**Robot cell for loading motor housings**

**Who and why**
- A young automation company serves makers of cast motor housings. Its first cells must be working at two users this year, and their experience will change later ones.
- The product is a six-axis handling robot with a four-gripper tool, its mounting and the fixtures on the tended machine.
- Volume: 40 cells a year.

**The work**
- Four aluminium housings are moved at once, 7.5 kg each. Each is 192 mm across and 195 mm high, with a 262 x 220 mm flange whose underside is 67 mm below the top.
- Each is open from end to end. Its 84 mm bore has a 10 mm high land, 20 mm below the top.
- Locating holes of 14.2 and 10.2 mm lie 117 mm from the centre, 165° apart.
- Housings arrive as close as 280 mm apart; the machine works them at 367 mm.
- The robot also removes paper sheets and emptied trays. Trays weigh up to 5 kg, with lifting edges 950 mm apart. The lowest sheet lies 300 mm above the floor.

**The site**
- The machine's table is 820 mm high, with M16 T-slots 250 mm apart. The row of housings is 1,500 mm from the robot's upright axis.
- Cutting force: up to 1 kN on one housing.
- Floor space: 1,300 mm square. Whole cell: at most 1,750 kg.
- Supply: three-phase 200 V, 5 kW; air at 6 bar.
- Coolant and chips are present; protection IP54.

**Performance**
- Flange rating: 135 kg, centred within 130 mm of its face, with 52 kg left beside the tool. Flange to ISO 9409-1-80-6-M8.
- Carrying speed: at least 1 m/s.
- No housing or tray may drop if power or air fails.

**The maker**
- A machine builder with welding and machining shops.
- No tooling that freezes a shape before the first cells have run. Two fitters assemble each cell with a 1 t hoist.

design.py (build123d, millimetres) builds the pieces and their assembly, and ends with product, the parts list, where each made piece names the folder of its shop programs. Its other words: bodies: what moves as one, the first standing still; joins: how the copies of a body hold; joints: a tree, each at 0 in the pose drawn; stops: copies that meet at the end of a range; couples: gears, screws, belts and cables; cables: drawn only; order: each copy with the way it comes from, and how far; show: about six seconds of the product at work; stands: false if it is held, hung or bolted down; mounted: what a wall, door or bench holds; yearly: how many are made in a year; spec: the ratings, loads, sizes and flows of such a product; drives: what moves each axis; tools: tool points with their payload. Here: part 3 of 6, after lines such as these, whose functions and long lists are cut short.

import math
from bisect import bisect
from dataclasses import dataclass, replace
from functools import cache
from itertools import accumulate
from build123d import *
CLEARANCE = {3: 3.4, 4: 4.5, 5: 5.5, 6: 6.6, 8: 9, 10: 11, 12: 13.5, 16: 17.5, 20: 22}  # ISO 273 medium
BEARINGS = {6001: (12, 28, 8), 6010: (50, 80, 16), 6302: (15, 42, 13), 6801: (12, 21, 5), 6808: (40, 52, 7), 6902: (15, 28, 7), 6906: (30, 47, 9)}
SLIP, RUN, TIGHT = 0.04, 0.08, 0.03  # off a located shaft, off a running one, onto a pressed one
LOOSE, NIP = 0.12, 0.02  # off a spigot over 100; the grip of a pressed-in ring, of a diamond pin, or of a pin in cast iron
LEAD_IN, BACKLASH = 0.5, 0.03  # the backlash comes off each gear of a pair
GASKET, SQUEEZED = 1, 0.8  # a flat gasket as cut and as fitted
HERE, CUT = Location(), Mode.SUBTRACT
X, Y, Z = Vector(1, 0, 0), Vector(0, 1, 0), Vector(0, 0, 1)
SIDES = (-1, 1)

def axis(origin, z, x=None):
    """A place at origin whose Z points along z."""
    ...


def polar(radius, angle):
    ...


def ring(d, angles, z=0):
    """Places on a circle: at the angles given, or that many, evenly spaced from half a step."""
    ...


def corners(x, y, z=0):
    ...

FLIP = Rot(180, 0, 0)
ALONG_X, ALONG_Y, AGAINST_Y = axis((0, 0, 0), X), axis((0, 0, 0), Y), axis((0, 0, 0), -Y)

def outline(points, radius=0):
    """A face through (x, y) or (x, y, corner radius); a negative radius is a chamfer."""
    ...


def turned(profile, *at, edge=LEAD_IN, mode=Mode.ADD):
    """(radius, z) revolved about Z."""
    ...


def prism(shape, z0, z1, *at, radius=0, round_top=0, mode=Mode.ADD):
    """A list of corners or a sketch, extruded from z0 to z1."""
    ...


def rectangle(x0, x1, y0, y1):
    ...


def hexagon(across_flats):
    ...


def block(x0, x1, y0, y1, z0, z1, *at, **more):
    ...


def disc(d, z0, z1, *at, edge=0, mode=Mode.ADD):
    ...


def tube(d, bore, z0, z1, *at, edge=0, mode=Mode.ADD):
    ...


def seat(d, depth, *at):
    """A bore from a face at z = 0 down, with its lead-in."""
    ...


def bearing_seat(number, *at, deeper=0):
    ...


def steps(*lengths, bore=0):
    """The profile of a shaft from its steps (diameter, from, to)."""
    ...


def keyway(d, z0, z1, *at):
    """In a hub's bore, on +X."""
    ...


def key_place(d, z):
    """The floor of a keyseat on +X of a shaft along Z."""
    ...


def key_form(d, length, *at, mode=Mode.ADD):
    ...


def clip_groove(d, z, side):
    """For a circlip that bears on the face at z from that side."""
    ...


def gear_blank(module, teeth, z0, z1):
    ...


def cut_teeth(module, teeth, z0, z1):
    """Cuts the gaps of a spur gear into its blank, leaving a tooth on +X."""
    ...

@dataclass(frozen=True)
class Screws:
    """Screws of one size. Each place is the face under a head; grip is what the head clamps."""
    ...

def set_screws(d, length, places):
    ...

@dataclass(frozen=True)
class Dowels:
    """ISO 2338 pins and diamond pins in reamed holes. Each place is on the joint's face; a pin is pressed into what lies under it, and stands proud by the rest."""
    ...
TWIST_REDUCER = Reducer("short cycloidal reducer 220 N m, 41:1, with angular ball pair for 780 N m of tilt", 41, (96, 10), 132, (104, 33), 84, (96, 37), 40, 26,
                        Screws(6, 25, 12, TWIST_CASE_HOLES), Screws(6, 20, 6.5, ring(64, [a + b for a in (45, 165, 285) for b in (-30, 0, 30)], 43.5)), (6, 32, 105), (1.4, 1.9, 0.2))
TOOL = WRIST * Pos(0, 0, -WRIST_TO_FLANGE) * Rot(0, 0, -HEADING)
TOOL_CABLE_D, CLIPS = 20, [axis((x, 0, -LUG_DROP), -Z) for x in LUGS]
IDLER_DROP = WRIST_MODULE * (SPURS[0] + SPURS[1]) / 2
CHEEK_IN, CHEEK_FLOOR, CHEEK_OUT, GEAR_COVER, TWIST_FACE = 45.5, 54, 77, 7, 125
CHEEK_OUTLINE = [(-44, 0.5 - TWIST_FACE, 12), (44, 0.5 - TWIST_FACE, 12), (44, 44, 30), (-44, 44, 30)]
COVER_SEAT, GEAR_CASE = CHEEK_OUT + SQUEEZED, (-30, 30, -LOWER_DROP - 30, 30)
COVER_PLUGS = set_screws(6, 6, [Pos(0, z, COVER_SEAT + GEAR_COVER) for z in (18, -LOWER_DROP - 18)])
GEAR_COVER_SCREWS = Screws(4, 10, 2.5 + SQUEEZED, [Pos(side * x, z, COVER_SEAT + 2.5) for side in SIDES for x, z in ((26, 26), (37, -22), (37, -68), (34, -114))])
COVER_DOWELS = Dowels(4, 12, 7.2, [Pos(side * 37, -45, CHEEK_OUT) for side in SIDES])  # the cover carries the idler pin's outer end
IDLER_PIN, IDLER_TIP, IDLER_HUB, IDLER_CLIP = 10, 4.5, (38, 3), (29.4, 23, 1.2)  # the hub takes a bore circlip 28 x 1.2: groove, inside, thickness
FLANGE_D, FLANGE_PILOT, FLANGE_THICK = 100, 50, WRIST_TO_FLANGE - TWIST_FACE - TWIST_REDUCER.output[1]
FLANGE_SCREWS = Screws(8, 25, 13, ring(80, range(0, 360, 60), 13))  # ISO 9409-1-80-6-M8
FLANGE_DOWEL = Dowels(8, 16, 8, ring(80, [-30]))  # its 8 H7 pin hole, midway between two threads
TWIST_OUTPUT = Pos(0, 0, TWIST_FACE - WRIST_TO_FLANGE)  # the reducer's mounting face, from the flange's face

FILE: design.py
def make_bore_circlip(groove, inside, thick):
    with BuildPart() as clip:
        tube(groove, inside, 0, thick)
        block(-groove, 0, -3, 3, 0, thick, mode=CUT)
    return clip.part


def make_gear_cover():
    with BuildPart() as cover:
        prism(CHEEK_OUTLINE, COVER_SEAT, COVER_SEAT + GEAR_COVER)
        GEAR_COVER_SCREWS.clear(GEAR_COVER)
        COVER_PLUGS.tap(GEAR_COVER)
        COVER_DOWELS.over(SQUEEZED)
        seat(IDLER_PIN, IDLER_TIP + 0.5, Pos(0, -IDLER_DROP, COVER_SEAT) * FLIP)
    return cover.part


def make_cover_gasket():
    with BuildPart() as gasket:
        prism(CHEEK_OUTLINE, 0, GASKET)
        block(*GEAR_CASE, 0, GASKET, radius=30, mode=CUT)
        disc(CLEARANCE[4], 0, GASKET, *[Pos(p.position.X, p.position.Y) for p in GEAR_COVER_SCREWS.places + COVER_DOWELS.places], mode=CUT)
    return gasket.part


def make_tool_flange():
    with BuildPart() as flange:
        disc(FLANGE_D, -FLANGE_THICK, 0, edge=1)
        seat(FLANGE_PILOT, 6)
        FLANGE_DOWEL.under()
        TWIST_REDUCER.carry(TWIST_OUTPUT, 8)
        FLANGE_SCREWS.tap(FLANGE_THICK)
    return flange.part


# ================================================================ tool: x along the beam, z from the beam's top face
ADAPTER_NECK, ADAPTER, ADAPTER_D, BOX_TOP, BOX_HEIGHT, BOX_WIDTH, BOX_DEPTH, BOX_SIDE, BOX_WEB, BOX_OFFSET = 42, 53, 195, 18, 110, 224, 200, 12, 16, 19
BEAM_LENGTH, BEAM_HALF, BEAM_THICK = 1390, 160, 15
BEAM = TOOL * Pos(-BOX_OFFSET, 0, -ADAPTER - BOX_TOP - BOX_HEIGHT)
BOX = Pos(BOX_OFFSET, 0, 0)
WEBS, BOX_SIDES = [Pos(x, 0, 0) for x in (-98, 0, 98)], [HERE, Rot(0, 0, 180)]
ADAPTER_SCREWS = Screws(6, 16, 4.5, ring(170, (60, 90, 120, 240, 270, 300), 4.5 - ADAPTER))
ADAPTER_ON_BOX = Pos(0, 0, BOX_HEIGHT + BOX_TOP + ADAPTER)
WEB_TOP_SCREWS = Screws(8, 25, 9, [Pos(0, side * 56, BOX_HEIGHT + 9) for side in SIDES])
WEB_FOOT_SCREWS = Screws(8, 20, 6.5, [Pos(0, side * 66, -6.5) * FLIP for side in SIDES])
WEB_SIDE_SCREWS = Screws(6, 16, 5, [axis((0, BOX_SIDE - BOX_DEPTH / 2 - 5, z), -Y) for z in (16, 40, 64, 88)])
ADAPTER_DOWEL = Dowels(6, 16, 9, ring(170, [0], -ADAPTER))
WEB_FOOT_DOWEL, WEB_TOP_DOWEL = (Dowels(6, 16, 9, [place]) for place in (FLIP, Pos(0, 0, BOX_HEIGHT)))  # in the outer webs

GRIPPER_PITCH, LEAST_PITCH = 367, 277
RAIL_LENGTH, RAIL_Y, RAIL, SLIDE_HEIGHT, RAIL_BLOCK = 1230, 45, (23, 18), 33, (103, 48)  # size 25 low profile rail
RAILS = [Pos(0, side * RAIL_Y, -BEAM_THICK) * FLIP for side in SIDES]
RAIL_SCREWS = Screws(6, 20, 9, [Pos(x, 0, 9) for x in range(-600, 601, 60)])
RAIL_SHOULDER = (8, 5)  # width, height; each rail is pushed against one, and both are milled in one set-up with the seats
CARRIAGE = (118, 150, 23)
CARRIAGES = [Pos((k - 1.5) * GRIPPER_PITCH, 0, -BEAM_THICK - SLIDE_HEIGHT) for k in range(4)]
BLOCKS = [Pos(0, side * RAIL_Y, SLIDE_HEIGHT) * FLIP for side in SIDES]
BLOCK_SCREWS = Screws(6, 20, 13, corners(50, 35, SLIDE_HEIGHT + 13))
EDGE_HOLES = Screws(5, 16, 6, [Pos(x, 0, 6) for x in (-7.5, 7.5)])
CARRIAGE_EDGES = {(i, j): axis((i * 44.5, j * CARRIAGE[1] / 2, -CARRIAGE[2] / 2), Y * j) for i in SIDES for j in SIDES}
# Each gripper hangs in three rubber bushes, so that its housing can find the fixture's pins: it gives 1.5 mm there at about 40 N. The cores' heads limit the float, and catch it if the rubber fails
FLOAT, FLOAT_LIFT, FLOAT_BUSH, FLOAT_HEAD = 1.5, 1, (18, 12, 14), (19, 23, 4)  # sideways and up or down; rubber: outside, core, length
GRIPPER = Pos(0, 0, -CARRIAGE[2] - FLOAT_LIFT)
GRIPPER_D, GRIPPER_BARREL, GRIPPER_HEIGHT, JAW_FACE, JAW_STROKE = 124, 75, 124, 127, 24
JAW_LUG, JAW_RESERVE = (45, 55), 3  # the stroke that is left when the fingers meet the bore
GRIPPER_SCREWS = Screws(8, 80, 64, [p * FLIP for p in ring(104, (90, 210, 330), -64)])
FLOATS = [Pos(p.position.X, p.position.Y, -FLOAT_HEAD[2] - 2 * FLOAT_LIFT) for p in GRIPPER_SCREWS.places]  # on the floors of the heads' pockets
CORE_THREAD, CORE_LENGTH = Screws(8, 0, 0, [Pos(0, 0, FLOAT_LIFT + FLOAT_HEAD[2])]), CARRIAGE[2]
GRIPPER_PORT = axis((0, -GRIPPER_D / 2 - 7, -52), -Y)  # coupling for two air lines and the switches' leads
JAWS = [Rot(0, 0, a) for a in (270, 30, 150)]
FINGER_PLATE, FINGER_REACH, FINGER_BACK, FINGER_HALF, FINGER_TOE = 16, 56, 34, 8, 2.5
FINGER_PLAY = 2  # the work may lie so much higher or lower when it is picked
FINGER_SCREWS = Screws(6, 20, 9.5, [Pos(x, 0, -JAW_FACE - 9.5) * FLIP for x in (55, 73)])
JAW_PINS = Dowels(4, 10, 5, [Pos(x, 0, -JAW_FACE) * FLIP for x in (44, 64)])  # they come with the gripper
HELD = GRIPPER * Pos(0, 0, -JAW_FACE - FINGER_PLATE - FINGER_PLAY)

BELT_PITCH, PULLEY_TEETH, PULLEY_WIDTH, BELT_WIDTH, BELT_BACK = 5, (60, 20), 25, 15, 1.5
IDLER_X, DRIVE_X, SHAFT_Z, PULLEY_Y, HANGER = -647, 634, -121, 93, 16
PULLEY_YS = [PULLEY_Y + (k + 0.5) * PULLEY_WIDTH for k in range(2)]
PULLEY_BACK = PULLEY_Y + 2 * PULLEY_WIDTH
DRIVE_AXIS, IDLER_AXIS = (axis((x, 0, SHAFT_Z), Y) for x in (DRIVE_X, IDLER_X))
HANGERS = [Pos(IDLER_X, PULLEY_Y, 0) * Rot(0, 0, 180), Pos(IDLER_X, PULLEY_BACK, 0), Pos(DRIVE_X, PULLEY_BACK, 0)]
HANGER_SCREWS = Screws(8, 25, BEAM_THICK, [Pos(x, HANGER / 2, 0) for x in (-30, 30)], "ISO4017")  # a spanner reaches them under the hook shaft
TAKE_UP, TENSION_BAR = (2, 8), (-584, -569, 76, BEAM_HALF, -BEAM_THICK - 20, -BEAM_THICK)  # the idler's travel outward and inward
BAR_SCREWS = Screws(6, 25, BEAM_THICK, [Pos(sum(TENSION_BAR[:2]) / 2, y) for y in (103, 133)])
JACK_SCREWS = Screws(6, 35, 3, [axis((TENSION_BAR[1] + 3, y, -BEAM_THICK - 10), X) for y in (PULLEY_Y - HANGER / 2, PULLEY_BACK + HANGER / 2)], "ISO4017")  # threaded to the head
BELT_RUNS = [(0, -1, 1), (1, -1, 1), (1, 1, -1), (0, 1, -1)]  # by carriage: belt, lower or upper run, the carriage's end that holds the bracket
CLAMP_SCREWS = Screws(4, 16, 9.5, corners(24, 23, 9.5))
BELT_END = Pos(-10 * BELT_PITCH, 0)  # the inner belt is open, with a clamp on carriage 2 for each end; their slots set its tension apart from the outer belt's
GEARBOX_PLATE, SERVO_UP = 12, 150
PITCH_DRIVE = Pos(DRIVE_X, -BEAM_HALF - GEARBOX_PLATE, SHAFT_Z)

GEARBOX_PLATE_SCREWS = Screws(6, 25, GEARBOX_PLATE, [axis((x, 0, -SHAFT_Z - BEAM_THICK / 2), -Y) for x in (-50, 52)])
GEARBOX_DOWELS = Dowels(5, 20, 10, [axis((side * 32, GEARBOX_PLATE, -SHAFT_Z - BEAM_THICK / 2), -Y) for side in SIDES])  # in the beam's milled edge
GEARBOX_SCREWS = Screws(6, 90, 80, [AGAINST_Y * p for p in corners(72, 72, 80)])
SERVO = Pos(0, -45, SERVO_UP)
SERVO_SCREWS = Screws(5, 16, 7, ring(70, 4, 7))  # 60 frame: 50 pilot, four holes on 70
GEARBOX_KEY = -BEAM_HALF - GEARBOX_PLATE - 45

# The hooks lift the emptied trays, of 5 kg at most. A tray prises a pair open with 8.6 N m in a move and 18 in an emergency stop; the cylinder holds 9.9, and its
# spring-applied rod lock 25 with or without air. Flow controls and a damper keep the piston to 15 mm/s, which is 0.02 J at either stop
HOOK_XS, HOOK_Z, HOOK_Y, HOOK_OPEN, HOOK_LENGTH, HOOK_THICK, TOE = (-613, 421), 53, 280, 22.5, 422, 12, 83  # y
HOOK_AXES = [axis((x, 0, HOOK_Z), Y * side, X * -side) * Rot(0, 0, -HOOK_OPEN) for x, side in zip(HOOK_XS, SIDES)]
PIVOT_Y, PIVOT_THICK = 138, 20
PIVOTS = [Pos(x, side * PIVOT_Y, 0) * Rot(0, 0, 90 - side * 90) for x in HOOK_XS for side in SIDES]
PIVOT_SCREWS = Screws(8, 30, BEAM_THICK, [Pos(x, -PIVOT_THICK / 2, -BEAM_THICK) * FLIP for x in (-20, 20)])
HOOK_SET_SCREW = set_screws(5, 8, [axis((0, 15.5, 0), Y)])
PINION_SET_SCREW = set_screws(5, 6, [axis((0, 13.5, 15), Y)])
RACK_MODULE, HOOK_PINION, STROKE, RACK = 2, 18, 40, (-24, 72)
RACK_RADIUS, RACK_PITCH = RACK_MODULE * HOOK_PINION / 2, math.pi * RACK_MODULE
RACK_OPEN = math.radians(HOOK_OPEN) * RACK_RADIUS
RACKS = [Pos(HOOK_XS[0] + RACK_PITCH - RACK_OPEN, 0, HOOK_Z - RACK_RADIUS), Pos(HOOK_XS[1] + RACK_OPEN, 0, HOOK_Z - RACK_RADIUS)]
EXTENDED = (RACK_OPEN, 0)  # each rod works between the cylinder's cap and a stop screw: the left one opens its hooks as it extends, the right one shuts them
RODS = [r * axis((RACK[1], 0, -10), X) for r in RACKS]
CYLINDERS = [Pos(r.position.X + 60 + out, 0, 0) for r, out in zip(RODS, EXTENDED)]
CYLINDER_AXIS = axis((0, 0, HOOK_Z - RACK_RADIUS - 10), X)
CYLINDER_SCREWS = Screws(8, 50, 40, [Pos(17, side * 18, 40) for side in SIDES])
CYLINDER_PORTS, LOCK_PORT = [CYLINDER_AXIS * axis((-27, 0, z), -X, Z) for z in (43, 118)], CYLINDER_AXIS * axis((56, 0, 17), X, Z)
PORT_THREADS = Screws(5, 4, 0, CYLINDER_PORTS)
FLOW_CONTROLS, FLOW_OUTLET = [c * p * Rot(0, 0, 90 + side * 90) for c, side in zip(CYLINDERS, SIDES) for p in CYLINDER_PORTS], axis((18, 0, 9), X)
STOP_BLOCK, STOP_REACH = 15, 20
RACK_STOPS = [Pos(r.position.X + RACK[0] - RACK_OPEN + out - STOP_REACH, 0, 0) for r, out in zip(RACKS, EXTENDED)]
RACK_STOP_SCREW, STOP_NUT = set_screws(8, STOP_BLOCK + STOP_REACH, [axis((-STOP_BLOCK, 0, CYLINDER_AXIS.position.Z), -X)]), (8, 13, 6.8)
DAMPER, DAMPER_LENGTH = axis((0, -PIVOT_THICK, HOOK_Z), -Y), 22  # on a pivot block's inner face
DAMPER_SCREWS = Screws(4, 12, 4, [Pos(side * 20, side * 20, 4) for side in SIDES])
END_STOPS = [Pos(side * RAIL_LENGTH / 2, RAIL_Y, -BEAM_THICK) * Rot(0, 0, 90 + side * 90) * FLIP for side in SIDES]  # 5.5 past the widest pitch
STOP_SCREWS = Screws(6, 20, 10, [Pos(-STOP_BLOCK / 2, side * 20, 10) for side in SIDES])
RACK_GUIDES = [Pos(x + 5, 0, 0) for x in HOOK_XS]
GUIDE_SCREWS = Screws(5, 30, 22, [Pos(0, side * 18, 22) for side in SIDES])
BARRIER_SCREWS = Screws(3, 12, 4, [Pos(0, y - HOOK_LENGTH, 4) for y in (4, 20)])
BARRIERS = [Pos(0, 0, side * (HOOK_Y - HOOK_THICK / 2)) * Rot(0, 90 + side * 90, 0) for side in SIDES]

CUP_DROP, CUP_HANGER, CUP_ARM, CUP_REACH = 76, 16, 72, 185
CUP_STROKE = 35  # vacuum drives a cup out, to 41 below the fingers, until it seals on the sheet, and then draws it back
CUPS = [axis((x, -150, -CUP_DROP), -Y) for x in (-269, 264)]
CUP_HANGER_SCREWS = Screws(6, 25, BEAM_THICK, [axis((x, CUP_DROP, -CUP_HANGER / 2), Y) for x in (-11, 11)])
VANE_SCREWS = Screws(4, 20, 11, [Pos(side * 10, side * 10, -5) for side in SIDES])
CUP_SET_SCREW = set_screws(4, 12, [axis((15.5, 0, 12), X)])
CUP_STEM = Screws(10, 12, 0, [axis((-CUP_ARM, 0, 12), -X)])

CHAIN_WIDTH, CHAIN_HEIGHT, CHAIN_BEND, CHAIN_LINK, EDGE_PLATE = 24, 14, 31, 20, 6
CHAIN_Y = -CARRIAGE[1] / 2 - EDGE_PLATE - CHAIN_WIDTH / 2
CHAIN_MOVING, CHAIN_FIXED, CHAIN_TURN = 1.5 * GRIPPER_PITCH - 44.5, 452, 593
CHAINS = [Pos(0, CHAIN_Y, -BEAM_THICK) * Rot(0, 0, a) for a in (180, 0)]
CHAIN_TOP_SCREWS = Screws(4, 12, 3, [Pos(CHAIN_FIXED, side * 18.5, -3) * FLIP for side in SIDES])
CHAIN_END_SCREW = Screws(5, 30, CHAIN_WIDTH, [Pos(0, SLIDE_HEIGHT + CARRIAGE[2] / 2 - CHAIN_HEIGHT / 2 - 2 * CHAIN_BEND - 3, EDGE_PLATE + CHAIN_WIDTH)])
CHAIN_PLATES = [CARRIAGES[0] * CARRIAGE_EDGES[1, -1], CARRIAGES[3] * CARRIAGE_EDGES[-1, -1]]
SENSOR_PLATE = CARRIAGES[1] * CARRIAGE_EDGES[1, -1]
SENSOR_SCREWS = Screws(3, 12, EDGE_PLATE, [Pos(8, y, EDGE_PLATE) for y in (-52, -77)])
UNIT_SCREWS = Screws(4, 16, 8, [Pos(0, side * 42, 8) for side in SIDES])
VALVES, EJECTOR, JUNCTION = Pos(170, 0, 0), Pos(248, 0, 0), Pos(-45, 128, 0) * Rot(0, 0, 90)
HUB_SOCKETS = [Pos(x, y, 27) for y in (27, 9, -9, -27) for x in (-14, 0, 14)]
PRESSURE_PORT, PRESSURE_SWITCH = Screws(5, 4, 0, [axis((-18, -36, 14), -Y)]), 24
TOOL_PLUG, HOOD_TOP, PLUG_TOP = Pos(52, 130, 0) * Rot(0, 0, 90), 98, 176  # behind the box; the cable leaves well above its top
PLUG_OUTLETS = [axis((x, -36, z), -Y) for z in (38, 20) for x in (13, -13)]  # servo power, encoder, air, signals
LIMIT_SWITCH = Pos(1.5 * GRIPPER_PITCH + CARRIAGE[0] / 2 + 1, 0, -BEAM_THICK) * FLIP  # for overrun: touched 1 past the widest pitch, it trips 3 further on
SWITCH_SCREWS = Screws(4, 40, 30, [Pos(30, side * 10, 30) for side in SIDES])
FRONT_NOTCHES = [(-556, -364, -122), (-221, -114, -122), (-60, 0, -104)]  # from x, to x, the y of the floor
REAR_NOTCHES = [(-555, -340, 66), (464, 574, 66)]
WINDOWS = [(-566, -488, -22, 22), (16, 136, -146, -106), (476, 564, -146, -66), (580, 675, -128, -92), (592, 675, 90, 128)]
# Toward the box, where the moment is greatest, the beam is lightened by pockets from below, whose floor works with the rails as a flange
POCKET_FLOOR = 5
POCKETS = [(-444, -100, -22, 22), (-64, 4, -22, 22), (34, 102, -22, 22), (140, 282, -22, 22), (-330, -100, 66, 150), (-76, -14, 80, 150), (22, 82, 80, 150), (134, 378, 66, 150),
           (-312, -100, -112, -66), (198, 378, -124, -66)]
LARGE_BUSH, BUSHES = (36, 28, BEAM_THICK), [Pos(-340, -110), Pos(170, -110), Pos(310, 0)]


def make_adapter():
    with BuildPart() as adapter:
        turned(steps((110 - LOOSE, -ADAPTER - 4, -ADAPTER), (ADAPTER_D, -ADAPTER, -ADAPTER_NECK), (FLANGE_D, -ADAPTER_NECK, 0), (FLANGE_PILOT - SLIP, 0, 5), bore=30))
        FLANGE_SCREWS.on(FLIP).clear(ADAPTER)
        FLANGE_DOWEL.on(FLIP).over()
        ADAPTER_DOWEL.over()
        ADAPTER_SCREWS.clear(8)
    return adapter.part


def make_box_top():
    with BuildPart() as top:
        block(-BOX_WIDTH / 2, BOX_WIDTH / 2, -BOX_DEPTH / 2, BOX_DEPTH / 2, BOX_HEIGHT, BOX_HEIGHT + BOX_TOP, radius=-3)
        seat(110, 5, Pos(0, 0, BOX_HEIGHT + BOX_TOP))
        disc(84, BOX_HEIGHT, BOX_HEIGHT + BOX_TOP, mode=CUT)
        WEB_TOP_SCREWS.on(WEBS[0], WEBS[2]).clear(BOX_TOP)
        ADAPTER_SCREWS.on(ADAPTER_ON_BOX).tap(BOX_TOP)
        ADAPTER_DOWEL.on(ADAPTER_ON_BOX).under()
        WEB_TOP_DOWEL.on(WEBS[0], WEBS[2]).over()
    return top.part


def make_box_web():
    half = BOX_DEPTH / 2 - BOX_SIDE
    with BuildPart() as web:
        block(-half, half, 0, BOX_HEIGHT, -BOX_WEB / 2, BOX_WEB / 2, ALONG_X)
        block(-55, 55, 26, BOX_HEIGHT - 26, -BOX_WEB, BOX_WEB, ALONG_X, radius=12, mode=CUT)
        for screws in (WEB_TOP_SCREWS, WEB_FOOT_SCREWS, WEB_SIDE_SCREWS.on(*BOX_SIDES)):
            screws.tap()
        WEB_FOOT_DOWEL.under()
        WEB_TOP_DOWEL.under()
    return web.part


def make_box_side():
    with BuildPart() as side:
        block(-BOX_WIDTH / 2, BOX_WIDTH / 2, 0, BOX_HEIGHT, BOX_DEPTH / 2 - BOX_SIDE, BOX_DEPTH / 2, AGAINST_Y)
        WEB_SIDE_SCREWS.on(*WEBS).clear(BOX_SIDE)
        disc(CLEARANCE[5], 0, BOX_DEPTH / 2, *[Pos(x, 0, 52) * AGAINST_Y for x in (-83, 58)], mode=CUT)  # for cable ties
    return side.part


def make_beam():
    with BuildPart() as beam:
        block(-BEAM_LENGTH / 2, BEAM_LENGTH / 2, -BEAM_HALF, BEAM_HALF, -BEAM_THICK, 0, radius=-3)
        for x0, x1, y in FRONT_NOTCHES + REAR_NOTCHES:
            block(x0, x1, *sorted((y, math.copysign(2 * BEAM_HALF, y))), -BEAM_THICK, 0, radius=16, mode=CUT)
        for window in WINDOWS:
            block(*window, -BEAM_THICK, 0, radius=12, mode=CUT)
        for pocket in POCKETS:
            block(*pocket, -BEAM_THICK, -POCKET_FLOOR, radius=12, mode=CUT)
        datum = RAIL_Y - RAIL[0] / 2
        block(3 - RAIL_LENGTH / 2, RAIL_LENGTH / 2 - 3, datum - RAIL_SHOULDER[0], datum, -BEAM_THICK - RAIL_SHOULDER[1], -BEAM_THICK, HERE, Rot(0, 0, 180))
        WEB_FOOT_DOWEL.on(WEBS[0], WEBS[2]).on(BOX).over(through=BEAM_THICK)
        GEARBOX_DOWELS.on(PITCH_DRIVE).under()
        WEB_FOOT_SCREWS.on(*WEBS).on(BOX).clear(BEAM_THICK)
        disc(LARGE_BUSH[0], -BEAM_THICK, 0, *BUSHES, mode=CUT)
        replace(HANGER_SCREWS, places=[Pos(p.position) for p in HANGER_SCREWS.on(*HANGERS[:2]).places]).slots(*TAKE_UP)
        for screws in (HANGER_SCREWS.on(HANGERS[2]), BAR_SCREWS, PIVOT_SCREWS.on(*PIVOTS), CUP_HANGER_SCREWS.on(*CUPS)):
            screws.clear()
        for screws in (RAIL_SCREWS.on(*RAILS), CYLINDER_SCREWS.on(*CYLINDERS), STOP_SCREWS.on(*RACK_STOPS, *END_STOPS), GUIDE_SCREWS.on(*RACK_GUIDES), CHAIN_TOP_SCREWS.on(*CHAINS),
                       UNIT_SCREWS.on(VALVES, EJECTOR, JUNCTION, TOOL_PLUG), SWITCH_SCREWS.on(LIMIT_SWITCH)):
            screws.tap(BEAM_THICK)
        GEARBOX_PLATE_SCREWS.on(PITCH_DRIVE).tap()
    return beam.part


def rail_section(play=0):
    half, top = RAIL[0] / 2 + play, RAIL[1] + play
    side = [(half, 0), (half, 7), (half - 2.5, 9.5), (half - 2.5, 11.5), (half, 14), (half, top)]
    return side + [(-y, z) for y, z in side[::-1]]


def make_rail():
    with BuildPart() as rail:
        prism(rail_section(), -RAIL_LENGTH / 2, RAIL_LENGTH / 2, ALONG_X)
        RAIL_SCREWS.clear(RAIL[1])
    return rail.part


def make_rail_block():
    length, width = RAIL_BLOCK
    with BuildPart() as slide:
        block(-width / 2, width / 2, 6, SLIDE_HEIGHT, 12 - length / 2, length / 2 - 12, ALONG_X)
        block(1 - width / 2, width / 2 - 1, 6.5, SLIDE_HEIGHT - 1, -length / 2, length / 2, ALONG_X, radius=2)
        prism(rail_section(0.04), -length, length, ALONG_X, mode=CUT)
        BLOCK_SCREWS.tap()
    return slide.part


def make_carriage():
    (length, width, thick), (across, along, _) = CARRIAGE, FLOAT_HEAD
    with BuildPart() as carriage:
        block(-length / 2, length / 2, -width / 2, width / 2, -thick, 0)
        block(-28, 28, -15 - FLOAT, 15 + FLOAT, -thick, 0, radius=8, mode=CUT)  # clears the gripper's pilot
        block(-across / 2 - FLOAT, across / 2 + FLOAT, -along / 2 - FLOAT, along / 2 + FLOAT, 0, thick, *FLOATS, radius=5.5, mode=CUT)
        seat(FLOAT_BUSH[0], FLOAT_BUSH[2], *FLOATS)
        disc(FLOAT_BUSH[1] + 2 * FLOAT, -thick, 0, *FLOATS, mode=CUT)
        BLOCK_SCREWS.on(*BLOCKS).clear(thick)
        EDGE_HOLES.on(*CARRIAGE_EDGES.values()).tap()
    return carriage.part


def make_float_core():
    (across, along, head), foot = FLOAT_HEAD, GRIPPER.position.Z - FLOATS[0].position.Z
    with BuildPart() as core:
        block(-across / 2, across / 2, -along / 2, along / 2, FLOAT_LIFT, FLOAT_LIFT + head, radius=4)
        disc(FLOAT_BUSH[1], foot, FLOAT_LIFT)
        CORE_THREAD.tap(CORE_LENGTH)
    return core.part


def jaw_section(play=0):
    side = [(8 + play, -JAW_FACE), (8 + play, -112 - play), (18 + play, -112 - play), (18 + play, -96 + play), (8 + play, -96 + play), (8 + play, -86 + play)]
    return side + [(-y, z) for y, z in side[::-1]]


def make_gripper():
    with BuildPart() as gripper:
        turned(steps((140, -GRIPPER_HEIGHT, -GRIPPER_BARREL), (GRIPPER_D, -GRIPPER_BARREL, 0), (30 - SLIP, 0, 3)), edge=1)
        block(0, 84, -26, 26, 0.01 - GRIPPER_HEIGHT, -GRIPPER_BARREL - 0.01, *JAWS, radius=2)
        prism(jaw_section(0.04), 0, 90, *[j * ALONG_X for j in JAWS], mode=CUT)
        block(JAW_LUG[0] + JAW_RESERVE - JAW_STROKE, JAW_LUG[1] + JAW_RESERVE, -4.1, 4.1, -87, -79, *JAWS, mode=CUT)
        disc(84, -58, -12, mode=CUT)  # air chamber
        disc(24, -GRIPPER_HEIGHT, 45 - GRIPPER_HEIGHT, mode=CUT)  # takes a fixture's stud
        disc(14, -9, 0, GRIPPER_PORT)
        block(GRIPPER_D / 2 - 5, GRIPPER_D, -2, 2, -GRIPPER_BARREL, 0, *[Rot(0, 0, a) for a in (48, 56, 228, 236)], mode=CUT)  # grooves for the position switches
        GRIPPER_SCREWS.clear(GRIPPER_HEIGHT)
        block(-7, 30, -7, 7, 0, 36, *[j * Rot(0, 0, 180) * Pos(52, 0, -GRIPPER_HEIGHT) for j in JAWS], mode=CUT)  # channels to the screws
    return gripper.part


def make_jaw():
    with BuildPart() as jaw:
        prism(jaw_section(), 37, 84, ALONG_X)
        block(*JAW_LUG, -4, 4, -87, -80)
        disc(JAW_PINS.d - NIP, -1, JAW_PINS.length - JAW_PINS.pressed, *JAW_PINS.places, edge=LEAD_IN)
        FINGER_SCREWS.tap()
    return jaw.part


def finger_groove():
    """The middle of its floor, whose edges bear in the work's bore."""
    return Vector(math.sqrt((GRIP_BORE / 2) ** 2 - FINGER_HALF ** 2), 0, HELD.position.Z - GRIPPER.position.Z - (WORK_RECESS[1] + GRIP_LAND) / 2)


def make_finger():  # its toe reaches under the bore's land, so that the work can't drop if the air fails
    low, floor, half = -JAW_FACE - FINGER_PLATE, finger_groove(), (GRIP_LAND - WORK_RECESS[1]) / 2 + FINGER_PLAY
    with BuildPart() as finger:
        prism([(FINGER_BACK, -FINGER_HALF), (44, -16), (84, -16), (84, 16), (44, 16), (FINGER_BACK, FINGER_HALF)], low, -JAW_FACE)
        with BuildSketch(Plane.XY.offset(low)):
            Circle(GRIP_BORE / 2 + FINGER_TOE)
            add(outline(rectangle(FINGER_BACK, GRIP_BORE, -FINGER_HALF, FINGER_HALF)), mode=Mode.INTERSECT)
        extrude(amount=-(FINGER_REACH - FINGER_PLATE))
        block(0, 5, -10, 10, -half, half, Pos(floor), mode=CUT)
        JAW_PINS.over()
        FINGER_SCREWS.clear(8)
    return finger.part


def pulley_radius(teeth):
    return teeth * BELT_PITCH / 2 / math.pi - 0.5


@cache
def make_pulley(teeth):
    r, half = pulley_radius(teeth), BELT_WIDTH / 2 + 1
    with BuildPart() as pulley:
        prism([polar(r - 1.8 * low, (k + part) * 360 / teeth) for k in range(teeth) for part, low in ((-0.2, 0), (0.2, 0), (0.33, 1), (0.67, 1))], -half, half)
        for side in (HERE, FLIP):
            turned(steps((2 * r + 8, half, half + 1.5), (22, half + 1.5, PULLEY_WIDTH / 2)), side, edge=0)
        disc(15, -PULLEY_WIDTH, PULLEY_WIDTH, mode=CUT)
        keyway(15, -PULLEY_WIDTH, PULLEY_WIDTH)
    return pulley.part


def make_belt(teeth):
    r, span = pulley_radius(teeth), DRIVE_X - IDLER_X
    with BuildPart() as belt:
        with BuildSketch(), Locations((span / 2, 0)):
            SlotCenterToCenter(span, 2 * (r + BELT_BACK))
            SlotCenterToCenter(span, 2 * r, mode=CUT)
        extrude(amount=BELT_WIDTH / 2, both=True)
    return belt.part


def belt_clamp_place(k):
    """On the belt's back, from carriage k, with Z toward the teeth."""
    belt, run, end = BELT_RUNS[k]
    z = SHAFT_Z + run * (pulley_radius(PULLEY_TEETH[belt]) + BELT_BACK) - CARRIAGES[k].position.Z
    return axis((-116 if k == 3 else end * 44.5, PULLEY_YS[belt], z), Z * -run)


def make_belt_bracket(k):
    _, run, end = BELT_RUNS[k]
    clamps = [belt_clamp_place(k)] + [BELT_END * belt_clamp_place(k)] * (k == 1)
    x, y, z = clamps[-1].position
    near, (low, high) = CARRIAGE[1] / 2, sorted((z, z + 8 * run))
    with BuildPart() as bracket:
        prism([(near, -2), (near + 6, -2), (near + 6, high, 0 if k % 2 else 6.5), (y + 16, high), (y + 16, low), (near, low)], min(x - (29 if k == 3 else 18), end * 44.5 - 18), end * 44.5 + 18, ALONG_X)
        EDGE_HOLES.on(CARRIAGE_EDGES[end, 1]).clear()
        CLAMP_SCREWS.on(*clamps).tap(8)
    return bracket.part


def make_belt_clamp():
    with BuildPart() as clamp:
        block(-21, 21, -17, 17, BELT_BACK + 1.9, CLAMP_SCREWS.grip)
        block(-0.9, 0.9, -BELT_WIDTH / 2, BELT_WIDTH / 2, BELT_BACK, BELT_BACK + 2, *[Pos((k - 3.5) * BELT_PITCH, 0) for k in range(8)])
        CLAMP_SCREWS.slots(BELT_PITCH / 2, BELT_PITCH / 2)  # they set a gripper between two teeth
    return clamp.part


def make_tension_bar():
    with BuildPart() as bar:
        block(*TENSION_BAR)
        BAR_SCREWS.tap()
        JACK_SCREWS.tap(TENSION_BAR[1] - TENSION_BAR[0])
    return bar.part


def make_hanger():
    """Carries a pulley shaft's bearing under the beam; the bearing's side is at y = 0."""
    with BuildPart() as hanger:
        prism([(-46, -BEAM_THICK), (46, -BEAM_THICK), (46, SHAFT_Z - 28, -6), (-46, SHAFT_Z - 28, -6)], -HANGER, 0, AGAINST_Y)
        bearing_seat(6302, axis((0, 0, SHAFT_Z), -Y))
        disc(36, 0, HANGER, axis((0, 0, SHAFT_Z), Y), mode=CUT)
        HANGER_SCREWS.tap()
    return hanger.part


def make_drive_shaft():
    end = PULLEY_BACK + BEARINGS[6302][2]
    with BuildPart() as shaft:
        turned(steps((20, GEARBOX_KEY - 45, PULLEY_Y), (15, PULLEY_Y, end + 4)))
        clip_groove(15, end, 1)
        key_form(15, 40, key_place(15, PULLEY_Y + PULLEY_WIDTH), mode=CUT)
        key_form(20, 40, key_place(20, GEARBOX_KEY), mode=CUT)
    return shaft.part


def make_idler_shaft():
    ends = PULLEY_Y - BEARINGS[6302][2], PULLEY_BACK + BEARINGS[6302][2]
    with BuildPart() as shaft:
        disc(15, ends[0] - 4, ends[1] + 4, edge=LEAD_IN)
        for z, side in zip(ends, SIDES):
            clip_groove(15, z, side)
        key_form(15, 40, key_place(15, PULLEY_Y + PULLEY_WIDTH), mode=CUT)
    return shaft.part


def make_gearbox_plate():
    with BuildPart() as plate:
        block(-58, 61, -52, -SHAFT_Z, -GEARBOX_PLATE, 0, AGAINST_Y, radius=-2)
        seat(60, GEARBOX_PLATE, AGAINST_Y)
        GEARBOX_PLATE_SCREWS.clear()
        GEARBOX_DOWELS.over(through=GEARBOX_PLATE)
        GEARBOX_SCREWS.tap(GEARBOX_PLATE)
    return plate.part


def make_gearbox():
    with BuildPart() as case:
        block(-45, 45, -45, 45, 0, 90, AGAINST_Y, radius=-4)
        disc(60 - SLIP, -4, 0, AGAINST_Y, edge=LEAD_IN)
        turned([(0, -106), (44, -106), (44, -32), (26, -28), (36, -16), (36, -8), (0, -8)], SERVO)
        block(-32, 32, -32, 32, -12, 0, SERVO, radius=-5)
        turned(steps((30 + RUN, -4, 34), (62, 34, 56), (30 + RUN, 56, 90)), AGAINST_Y, edge=0, mode=CUT)
        turned(steps((30 + RUN, -SERVO_UP, -90), (70, -90, -50), (30 + RUN, -50, -4), (50, -4, 0)), SERVO, edge=0, mode=CUT)
        tube(87, 85, 89, 90, AGAINST_Y, mode=CUT)  # seam of the bearing cover
        disc(6, 86, 90, *[AGAINST_Y * p for p in ring(76, range(0, 360, 90))], mode=CUT)
        GEARBOX_SCREWS.clear(10)
        SERVO_SCREWS.on(SERVO).tap()
    return case.part


def make_gearbox_output():
    with BuildPart() as output:
        turned(steps((30, 0, 34.1), (60, 34.1, 55.9), (30, 55.9, 90), bore=20))
        keyway(20, 0, 90)
    return output.part


def make_gearbox_input():
    with BuildPart() as coupling:
        turned(steps((30, 30.3 - SERVO_UP, -89.9), (68, -89.9, -50.1), (30, -50.1, -5)))
        disc(14, -31, 0, mode=CUT)
        keyway(14, -31, 0)
    return coupling.part


def make_servo():
    with BuildPart() as servo:
        block(-30, 30, -30, 30, 0, 7, radius=-3)
        block(-30, 30, -30, 30, 7, 130, radius=-17.5)
        block(-9, 9, 28, 42, 70, 122, radius=2)  # plugs
        disc(50 - SLIP, -3, 0)
        turned(steps((14 + RUN, -3, 12), (35, 12, 70), (14 + RUN, 70, 118)), edge=0, mode=CUT)
        SERVO_SCREWS.clear()
    return servo.part


def make_servo_rotor():
    with BuildPart() as rotor:
        turned(steps((14, -30, 12.1), (34, 12.1, 69.9), (14, 69.9, 116)))
        key_form(14, 20, key_place(14, -17))
    return rotor.part


def make_pivot_block():
    """Its outer face is at y = 0."""
    with BuildPart() as pivot:
        prism([(-30, 0), (30, 0), (30, HOOK_Z + 26, -2), (-30, HOOK_Z + 26, -2)], 0, PIVOT_THICK, AGAINST_Y)
        bearing_seat(6302, axis((0, 0, HOOK_Z), Y))
        disc(36, 0, PIVOT_THICK, axis((0, 0, HOOK_Z), -Y), mode=CUT)
        PIVOT_SCREWS.tap()
        DAMPER_SCREWS.on(DAMPER).tap()
    return pivot.part


DAMPER_KEY = PIVOT_Y - PIVOT_THICK - DAMPER_LENGTH / 2
HOOK_KEYS = [(-HOOK_Y, 10), (0, 16), (DAMPER_KEY, 16), (HOOK_Y, 10)]


def make_hook_shaft():
    with BuildPart() as shaft:
        disc(15, -HOOK_Y - 9, HOOK_Y + 9, edge=LEAD_IN)
        for z, length in HOOK_KEYS:
            key_form(15, length, key_place(15, z), mode=CUT)
    return shaft.part


def make_hook():
    with BuildPart() as hook:
        prism([(-10, 0), (-10, -HOOK_LENGTH - 6, 4), (TOE, -HOOK_LENGTH - 6, 2), (TOE, -HOOK_LENGTH + 6, 5), (10, -HOOK_LENGTH + 6, 5), (10, 0)], -HOOK_THICK / 2, HOOK_THICK / 2)
        disc(36, -HOOK_THICK / 2, HOOK_THICK / 2)
        disc(15, -HOOK_THICK, HOOK_THICK, mode=CUT)
        keyway(15, -HOOK_THICK, HOOK_THICK)
        disc(5, 5, 20, ALONG_Y, mode=CUT)
        BARRIER_SCREWS.on(Pos(0, 0, HOOK_THICK / 2)).tap(HOOK_THICK)
    return hook.part


def make_shaft_collar():
    with BuildPart() as collar:
        turned(steps((20, 0, 2), (34, 2, 13), bore=15))
        block(0, 17, -0.8, 0.8, 0, 13, mode=CUT)
        disc(7.5, 5, 17, Pos(12, 0, 7.5) * ALONG_Y, mode=CUT)
    return collar.part


def make_hook_pinion():
    with BuildPart() as pinion:
        gear_blank(RACK_MODULE, HOOK_PINION, -10, 10)
        disc(29, 9, 20)
        disc(15, -10, 20, mode=CUT)
        keyway(15, -10, 20)
        disc(5, 5, 20, Pos(0, 0, 15) * ALONG_Y, mode=CUT)
        cut_teeth(RACK_MODULE, HOOK_PINION, -10, 10)
    return pinion.part


def make_rack():
    slope, half, m = math.tan(math.radians(20)), RACK_PITCH / 4 - BACKLASH / 2, RACK_MODULE
    teeth = [(k * RACK_PITCH + side * (half - h * slope), h) for k in range(-3, 12) for side, h in ((-1, -1.25 * m), (-1, m), (1, m), (1, -1.25 * m))]
    with BuildPart() as rack:
        prism([(RACK[0], -18), (RACK[0], -1.25 * m), *teeth, (RACK[1], -1.25 * m), (RACK[1], -18)], -10, 10, AGAINST_Y)
        Screws(10, 12, 0, [axis((RACK[1], 0, -10), X)]).tap()
    return rack.part


def make_rack_guide():
    with BuildPart() as guide:
        block(-30, 30, -26, 26, 0, 30)
        block(-31, 31, -10.1, 10.1, HOOK_Z - RACK_RADIUS - 18, 30, mode=CUT)
        GUIDE_SCREWS.clear(10)
    return guide.part


def make_stop_block():
    with BuildPart() as stop:
        block(-STOP_BLOCK, 0, -28, 28, 0, 35)
        STOP_SCREWS.clear(30)
        RACK_STOP_SCREW.tap(STOP_BLOCK)
    return stop.part


def make_cylinder():
    with BuildPart() as cylinder:
        block(0, 35, -26, 26, 0, 52, radius=-1.5)
        turned(steps((46, 34, 52), (48, 52, 58), (44, 58, 94), (48, 94, 102), (46, 102, 130)), CYLINDER_AXIS)
        disc(13, -6, 0, *CYLINDER_PORTS)
        turned(steps((30, -30.5, -6), (9, -6, 0)), LOCK_PORT, edge=1)  # the rod lock's spring housing with its release port
        turned(steps((14 + RUN, 0, 35), (40, 35, 51 + STROKE)), CYLINDER_AXIS, edge=0, mode=CUT)
        CYLINDER_SCREWS.clear(14)
        PORT_THREADS.tap(7.5)
    return cylinder.part


def make_flow_control():
    with BuildPart() as valve:
        prism(hexagon(10), 0, 3)
        turned(steps((5, -PORT_THREADS.length, 0), (9, 0, 3), (12, 3, 15), (5, 15, 19), (9, 19, 25)))
        disc(10, -FLOW_OUTLET.position.X, 0, FLOW_OUTLET)
    return valve.part


def make_damper():
    with BuildPart() as case:
        block(-26, 26, -26, 26, 0, DAMPER_SCREWS.grip, radius=5)
        disc(44, 1, DAMPER_LENGTH, edge=1)
        turned(steps((24 + RUN, 0, 4), (38, 4, DAMPER_LENGTH - 3), (24 + RUN, DAMPER_LENGTH - 3, DAMPER_LENGTH)), edge=0, mode=CUT)
        DAMPER_SCREWS.clear()
    return case.part


def make_damper_rotor():
    with BuildPart() as rotor:
        turned(steps((24, 1, 4.1), (37, 4.1, DAMPER_LENGTH - 3.1), (24, DAMPER_LENGTH - 3.1, DAMPER_LENGTH), bore=15 + SLIP))
        keyway(15, 0, DAMPER_LENGTH)
    return rotor.part


def make_rod():
    """With its floating joint and piston, from the rack's end."""
    with BuildPart() as rod:
        turned(steps((10, -12, 0), (15, 0, 6), (22, 6, 30), (17, 30, 38), (14, 38, 95 + STROKE), (40 - RUN, 95 + STROKE, 111 + STROKE)))
    return rod.part


def make_barrier():
    """One side of the light barrier on its maker's bracket, from the hook's inner face."""
    with BuildPart() as sensor:
        block(-7, 7, -3 - HOOK_LENGTH, 27 - HOOK_LENGTH, 0, 4)
        block(-12, 12, -34 - HOOK_LENGTH, -2 - HOOK_LENGTH, 0, 16, radius=2)
        BARRIER_SCREWS.clear()
    return sensor.part


def make_cup_hanger():
    with BuildPart() as hanger:
        prism([(-19, -21, -3), (19, -21, -3), (19, CUP_DROP - BEAM_THICK), (-19, CUP_DROP - BEAM_THICK)], -CUP_HANGER, 0)
        seat(14, CUP_HANGER, Pos(0, 0, -CUP_HANGER) * FLIP)
        VANE_SCREWS.clear(6)
        CUP_HANGER_SCREWS.tap()
    return hanger.part


def make_vane_actuator():
    with BuildPart() as case:
        turned(steps((42, -CUP_HANGER - 38, -CUP_HANGER), (14 - SLIP, -CUP_HANGER, 4 - CUP_HANGER)), edge=1)
        turned(steps((19, -CUP_HANGER - 32, -CUP_HANGER - 16), (8 + RUN, -CUP_HANGER - 16, 0)), edge=0, mode=CUT)
        VANE_SCREWS.tap()
    return case.part


def make_vane_shaft():
    with BuildPart() as shaft:
        turned(steps((18.9, -CUP_HANGER - 31.9, -CUP_HANGER - 16.1), (8 - SLIP, -CUP_HANGER - 16.1, 22)))
        block(3.5, 5, -4, 4, 6, 22, mode=CUT)
    return shaft.part


def make_cup_arm():
    with BuildPart() as arm:
        prism([(-CUP_ARM, -12), (-CUP_ARM + 22, -12, 8), (-CUP_ARM + 28, -17), (16, -17, -3), (16, 17, -3), (-CUP_ARM + 28, 17), (-CUP_ARM + 22, 12, 8), (-CUP_ARM, 12)], 2, 22)
        block(-42, -20, -9, 9, 2, 22, radius=4.5, mode=CUT)
        seat(8, 20, Pos(0, 0, 22))
        disc(4, 0, 16, Pos(0, 0, 12) * ALONG_X, mode=CUT)
        CUP_STEM.tap()
    return arm.part

CUP_BARREL = 48, 51, 51 + CUP_STROKE + 4  # from the arm's end: its back, and both ends of its bore


def make_cup_stem():
    with BuildPart() as stem:
        turned(steps((10, -12, 0), (16, 0, 8), (8, 8, CUP_BARREL[1] + CUP_STROKE), (14, CUP_BARREL[1] + CUP_STROKE, CUP_BARREL[2])))
    return stem.part


def make_suction_cup():
    end, (back, *bore) = CUP_REACH - CUP_ARM, CUP_BARREL
    with BuildPart() as cup:
        turned([(0, back), (9, back), (9, end - 22), (13, end - 22), (13, end - 12), (20, end - 3), (20, end), (17, end), (9, end - 8), (0, end - 8)])
        turned(steps((8 + RUN, back, bore[0]), (14 + RUN, *bore)), edge=0, mode=CUT)
    return cup.part


def make_energy_chain():
    """The right one, under the beam at z = 0."""
    middle, low = -3 - CHAIN_HEIGHT / 2 - CHAIN_BEND, -3 - CHAIN_HEIGHT - 2 * CHAIN_BEND
    links = [Pos(x, -3 - CHAIN_HEIGHT / 2) for x in range(CHAIN_TURN - 8, CHAIN_FIXED + 12, -CHAIN_LINK)] + [Pos(x, low + CHAIN_HEIGHT / 2) for x in range(CHAIN_TURN - 8, 520, -CHAIN_LINK)]
    links += [Pos(CHAIN_TURN, middle) * Rot(0, 0, a) * Pos(0, CHAIN_BEND) for a in range(-22, -180, -34)]
    with BuildPart() as chain:
        with BuildSketch(Plane.XZ), Locations((CHAIN_TURN - 100, middle)):
            SlotCenterToCenter(200, 2 * CHAIN_BEND + CHAIN_HEIGHT)
            SlotCenterToCenter(200, 2 * CHAIN_BEND - CHAIN_HEIGHT, mode=CUT)
        extrude(amount=CHAIN_WIDTH / 2, both=True)
        prism([(0, 0), (CHAIN_FIXED - 10, 0), (CHAIN_FIXED - 10, middle), (CHAIN_MOVING - 12, middle), (CHAIN_MOVING - 12, 2 * low), (0, 2 * low)], -20, 20, AGAINST_Y, mode=CUT)
        with BuildSketch(Plane.XZ), Locations((CHAIN_TURN - 100, middle)):
            SlotCenterToCenter(200, 2 * CHAIN_BEND + CHAIN_HEIGHT - 4)
            SlotCenterToCenter(200, 2 * CHAIN_BEND - CHAIN_HEIGHT + 4, mode=CUT)
        extrude(amount=CHAIN_WIDTH / 2 - 3, both=True, mode=CUT)
        block(CHAIN_MOVING + 8, CHAIN_MOVING + 44, 3 - CHAIN_WIDTH / 2, CHAIN_WIDTH / 2 - 3, low - 1, low + 3, mode=CUT)  # the leads leave here
        block(-5, 5, -3.5, 3.5, -20, 20, *[AGAINST_Y * p for p in links], mode=CUT)
        disc(CLEARANCE[5], -20, 20, axis((CHAIN_MOVING, 0, low + CHAIN_HEIGHT / 2), Y), mode=CUT)
    return chain.part


def make_chain_bracket():
    half = CHAIN_WIDTH / 2 + 0.2
    with BuildPart() as bracket:
        block(CHAIN_FIXED - 8, CHAIN_FIXED + 8, -23, 23, -3, 0)
        block(CHAIN_FIXED - 8, CHAIN_FIXED + 8, -half - 2, half + 2, -5.2 - CHAIN_HEIGHT, -2)
        block(CHAIN_FIXED - 9, CHAIN_FIXED + 9, -half, half, -3.2 - CHAIN_HEIGHT, -2.8, mode=CUT)
        CHAIN_TOP_SCREWS.clear()
    return bracket.part


def make_chain_plate():
    with BuildPart() as plate:
        block(-16, 16, -40, 9, 0, EDGE_PLATE, radius=3)
        EDGE_HOLES.clear()
        CHAIN_END_SCREW.tap(EDGE_PLATE)
    return plate.part


def make_sensor_plate():
    with BuildPart() as plate:
        block(-20, 20, -86, 11, 0, EDGE_PLATE, radius=2)
        EDGE_HOLES.clear()
        SENSOR_SCREWS.clear()
    return plate.part


def make_part_sensor():
    with BuildPart() as sensor:
        block(-2, 18, -82, -47, -11, 0, radius=2)
        SENSOR_SCREWS.tap(11)
    return sensor.part


def make_valves():
    stations = [Pos(0, y) for y in range(-30, 31, 10)]
    with BuildPart() as manifold:
        block(-30, 29, -48, 48, 0, 8, radius=2)
        block(-28, 27, -36, 36, 8, 20)
        block(-30, -5, -4.5, 4.5, 20, 45, *stations, radius=1)
        block(-3, 29, -4.5, 4.5, 20, 66, *stations, radius=1)
        UNIT_SCREWS.clear()
        PRESSURE_PORT.tap()
    return manifold.part


def make_pressure_switch():
    with BuildPart() as switch:
        turned(steps((PRESSURE_PORT.d, -PRESSURE_PORT.length, 0), (9, 0, 4), (11, 4, PRESSURE_SWITCH)))
        prism(hexagon(10), 0, 4)
    return switch.part


def make_ejector():
    with BuildPart() as ejector:
        block(-20, 18, -48, 48, 0, 8, radius=2)
        block(-20, 16, -34, 34, 8, 24, radius=2)
        block(-9, 21, -30, 0, 24, 66, radius=2)  # vacuum switch
        UNIT_SCREWS.clear()
    return ejector.part


def make_junction_block():
    with BuildPart() as junction:
        block(-22, 22, -48, 48, 0, 8, radius=3)
        block(-22, 22, -36, 36, 8, 20, radius=3)
        tube(9, 6, -7, 0, *HUB_SOCKETS)
        UNIT_SCREWS.clear()
    return junction.part


def make_tool_connector():
    with BuildPart() as connector:
        block(-25, 25, -48, 48, 0, 8, radius=4)
        block(-24, 24, -36, 36, 8, 52, radius=4)
        block(-21.5, 21.5, -35, 35, 52, HOOD_TOP, radius=6, round_top=4)  # hood
        block(-27, 27, -6, 6, 40, 66, radius=2)  # locking lever
        turned(steps((32, HOOD_TOP - 1, HOOD_TOP + 14), (28, HOOD_TOP + 14, PLUG_TOP - 30), (34, PLUG_TOP - 30, PLUG_TOP)))  # stand pipe, and the gland that takes the cable's pull
        turned([(0, PLUG_TOP - 14), (TOOL_CABLE_D / 2, PLUG_TOP - 14), (TOOL_CABLE_D / 2 + 1, PLUG_TOP - 6, 12), (15, PLUG_TOP), (0, PLUG_TOP)], edge=0, mode=CUT)  # its trumpet
        disc(13, -3, 2, *PLUG_OUTLETS, edge=LEAD_IN)
        UNIT_SCREWS.clear()
    return connector.part


def make_limit_switch():
    with BuildPart() as switch:
        block(16, 58, -16, 16, 0, 30, radius=2)
        prism([(18, 24), (26, 24), (9, 42), (3, 42)], -3, 3, AGAINST_Y)
        disc(12, -4, 4, axis((6, 0, 42), Y))
        SWITCH_SCREWS.clear()
    return switch.part


# ================================================================ workpiece and fixtures
WORK_D, WORK_HEIGHT, WORK_FLANGE, WORK_RECESS, GRIP_BORE, GRIP_LAND = 192, 195, (-67, -36), (150, 20), 84, 30
WORK_OUTLINE = [(-127, -28), (-56, -110), (72, -110), (135, -32), (135, 32), (72, 110), (-56, 110), (-127, 76)]
PINS = {"large": (14, Pos(117, 0)), "small": (10, Pos(*polar(117, 165)))}
WORK_HOLES = Screws(10, 24, 0, [p * FLIP for p in ring(174, 4, -WORK_HEIGHT)])
TABLE_LENGTH, TABLE_DEPTH, TABLE_THICK, LEG, LEG_HEIGHT = 1926, 420, 39, 36, 190  # ground from 40 plate
TABLE = Pos(-13, TOOL.position.Y, 1048)
LEGS = [Pos(x, 0, -TABLE_THICK) for x in (LEG / 2 - TABLE_LENGTH / 2, 0, TABLE_LENGTH / 2 - LEG / 2)]
LEG_SCREWS = Screws(12, 45, 26, [Pos(0, side * 160, 26) for side in SIDES])
LEG_LEDGE = 36
LEG_BOLTS = Screws(16, 80, LEG_LEDGE, [Pos(0, side * 125, LEG_LEDGE - LEG_HEIGHT) for side in SIDES])  # the machine's DIN 787 T-bolts, with their nuts in two windows
LEG_TOOLING = [Pos(0, side * 60, -LEG_HEIGHT / 2) for side in SIDES]  # holes that hold it on the machine
EYES = [Pos(side * (TABLE_LENGTH / 2 - LEG / 2), 0, 0) for side in SIDES]
EYE_THREADS = Screws(12, 20, 0, EYES)
FIXTURES = [Pos(-566 + k * GRIPPER_PITCH, 0, 0) for k in range(4)]
TABLE_TOOLING = [f * Pos(0, side * 60) for f in FIXTURES for side in SIDES]  # holes that hold it on the machine
FIXTURE_BASE, STAND_FOOT, STAND_BODY, STAND_HEIGHT, STAND_D, CLAMP_HEIGHT, STUD_LENGTH = 29, 23, 110, 132, 230, 31, 280  # the base is ground from 30 plate
PRY_SLOT = (14, 4)
# Coolant and chips fall into a trough under the work's rim, and run out at the back through two windows in the stand
STAND_BORE, TROUGH, DRAIN_WINDOW, DRAINS = 202, (146, 10), (56, 55), [Rot(0, 0, a) for a in (60, 120)]  # trough: inside diameter, depth; window: width, height
STATION_DOWELS = Dowels(10, 60, 16, [Pos(-55, -112), Pos(132, 0)])  # a round pin and a diamond pin, through each base into its stand
FIXTURE_SCREWS = Screws(12, 35, 17, [Pos(side * 60, 0, 17) for side in SIDES])
STAND = Pos(0, 0, FIXTURE_BASE)
STAND_SCREWS = Screws(8, 35, 18, [Pos(x, side * y, 18) for side in SIDES for x, y in ((-108, 72), (0, 128), (118, 72))])
SEATED = STAND * Pos(0, 0, STAND_HEIGHT - WORK_FLANGE[0])
CLAMP = SEATED * Pos(0, 0, -WORK_RECESS[1])
PIN_SHANK, NUT, WASHER = 14, (16, 24, 14.8), (45, 17, 6)  # nut, washer and clamp are off while the robot loads; the closed fingers pass the stud by 2


@cache
def make_workpiece():
    with BuildPart() as work:
        disc(WORK_D, -WORK_HEIGHT, 0)
        prism(WORK_OUTLINE, *WORK_FLANGE, radius=8)
        block(-30, 30, -WORK_D / 2 - 3, -80, -28, -10, radius=2)
        turned([(0, -WORK_HEIGHT), (78, -WORK_HEIGHT), (78, -32, 6), (52, -32, 4), (52, -58), (46, -58), (46, -GRIP_LAND), (0, -GRIP_LAND)], edge=0, mode=CUT)
        seat(*WORK_RECESS)
        disc(GRIP_BORE, -GRIP_LAND, 0, mode=CUT)
        for d, place in PINS.values():
            disc(d + 0.2, *WORK_FLANGE, place, mode=CUT)
        WORK_HOLES.tap()
        disc(6, 70, WORK_D, Pos(0, 0, -95) * AGAINST_Y, mode=CUT)
        disc(5, WORK_D / 2 - 8, WORK_D, Pos(0, 0, -19) * AGAINST_Y, *[Rot(0, 0, a) * Pos(0, 0, -160) * AGAINST_Y for a in (-45, 45)], mode=CUT)
    return work.part


def make_table():
    with BuildPart() as table:
        block(-TABLE_LENGTH / 2, TABLE_LENGTH / 2, -TABLE_DEPTH / 2, TABLE_DEPTH / 2, -TABLE_THICK, 0, radius=-10)
        LEG_SCREWS.on(*LEGS).clear(TABLE_THICK)
        disc(9, -TABLE_THICK, 0, *TABLE_TOOLING, mode=CUT)
        EYE_THREADS.tap()
        FIXTURE_SCREWS.on(*FIXTURES).tap()
        STATION_DOWELS.on(*FIXTURES).under()
    return table.part


def make_leg():
    with BuildPart() as leg:
        block(10 - TABLE_DEPTH / 2, TABLE_DEPTH / 2 - 10, -LEG_HEIGHT, 0, -LEG / 2, LEG / 2, ALONG_X)
        block(-32, 32, 0, 60, -LEG, LEG, *[p * ALONG_X for p in LEG_BOLTS.places], radius=12, mode=CUT)
        LEG_BOLTS.clear()
        disc(9, -LEG, LEG, *[p * ALONG_X for p in LEG_TOOLING], mode=CUT)
        LEG_SCREWS.tap()
    return leg.part


def make_eye_bolt():
    with BuildPart() as eye:
        turned([(0, -20), (6, -20), (6, 0), (15, 0), (15, 5), (9, 11), (0, 11)])
        with Locations(axis((0, 0, 28), X)):
            Torus(19, 5)
    return eye.part


def make_fixture_base():
    with BuildPart() as base:
        prism([(-124, -100, 12), (-96, -142, 12), (98, -142, 12), (192, -70, 60), (192, 70, 60), (98, 142, 12), (-96, 142, 12), (-124, 100, 12)], 0, FIXTURE_BASE)
        disc(16, 0, FIXTURE_BASE, mode=CUT)
        block(-PRY_SLOT[0] / 2, PRY_SLOT[0] / 2, -150, 150, 0, PRY_SLOT[1], mode=CUT)
        tube(STAND_BORE, TROUGH[0], -TROUGH[1], 0, STAND, mode=CUT)
        block(TROUGH[0] / 2 + 5, STAND_BORE, -DRAIN_WINDOW[0] / 2, DRAIN_WINDOW[0] / 2, -TROUGH[1], 0, *[STAND * d for d in DRAINS], mode=CUT)
        STATION_DOWELS.over(through=FIXTURE_BASE)
        FIXTURE_SCREWS.clear(FIXTURE_BASE)
        STAND_SCREWS.on(STAND).tap(FIXTURE_BASE)
    return base.part


def stand_outside():
    with BuildPart() as stand:
        prism([(-124, -84), (-30, -141), (30, -141), (147, -84), (147, 84), (30, 141), (-30, 141), (-124, 84)], 0, STAND_FOOT, radius=16)
        turned([(0, 1), (STAND_D / 2, 1), (STAND_D / 2, STAND_BODY, 3), (106, STAND_BODY), (106, STAND_HEIGHT), (0, STAND_HEIGHT)], edge=0)
        for (_, place), half in zip(PINS.values(), (36, 16)):
            block(-24, 16, -half, half, STAND_BODY - 1, STAND_HEIGHT, place * Rot(0, 0, math.degrees(math.atan2(place.position.Y, place.position.X))), radius=10)
        block(90, 120, -8, 8, STAND_BODY - 8, STAND_HEIGHT, *[Rot(0, 0, a) for a in (218, 238, 260)], mode=CUT)  # chip slots
        block(-28, 28, STAND_D / 2 + 1, STAND_D, STAND_SCREWS.grip + 1, STAND_HEIGHT, HERE, Rot(0, 0, 180), mode=CUT)  # round the middle screws' heads
    return stand.part
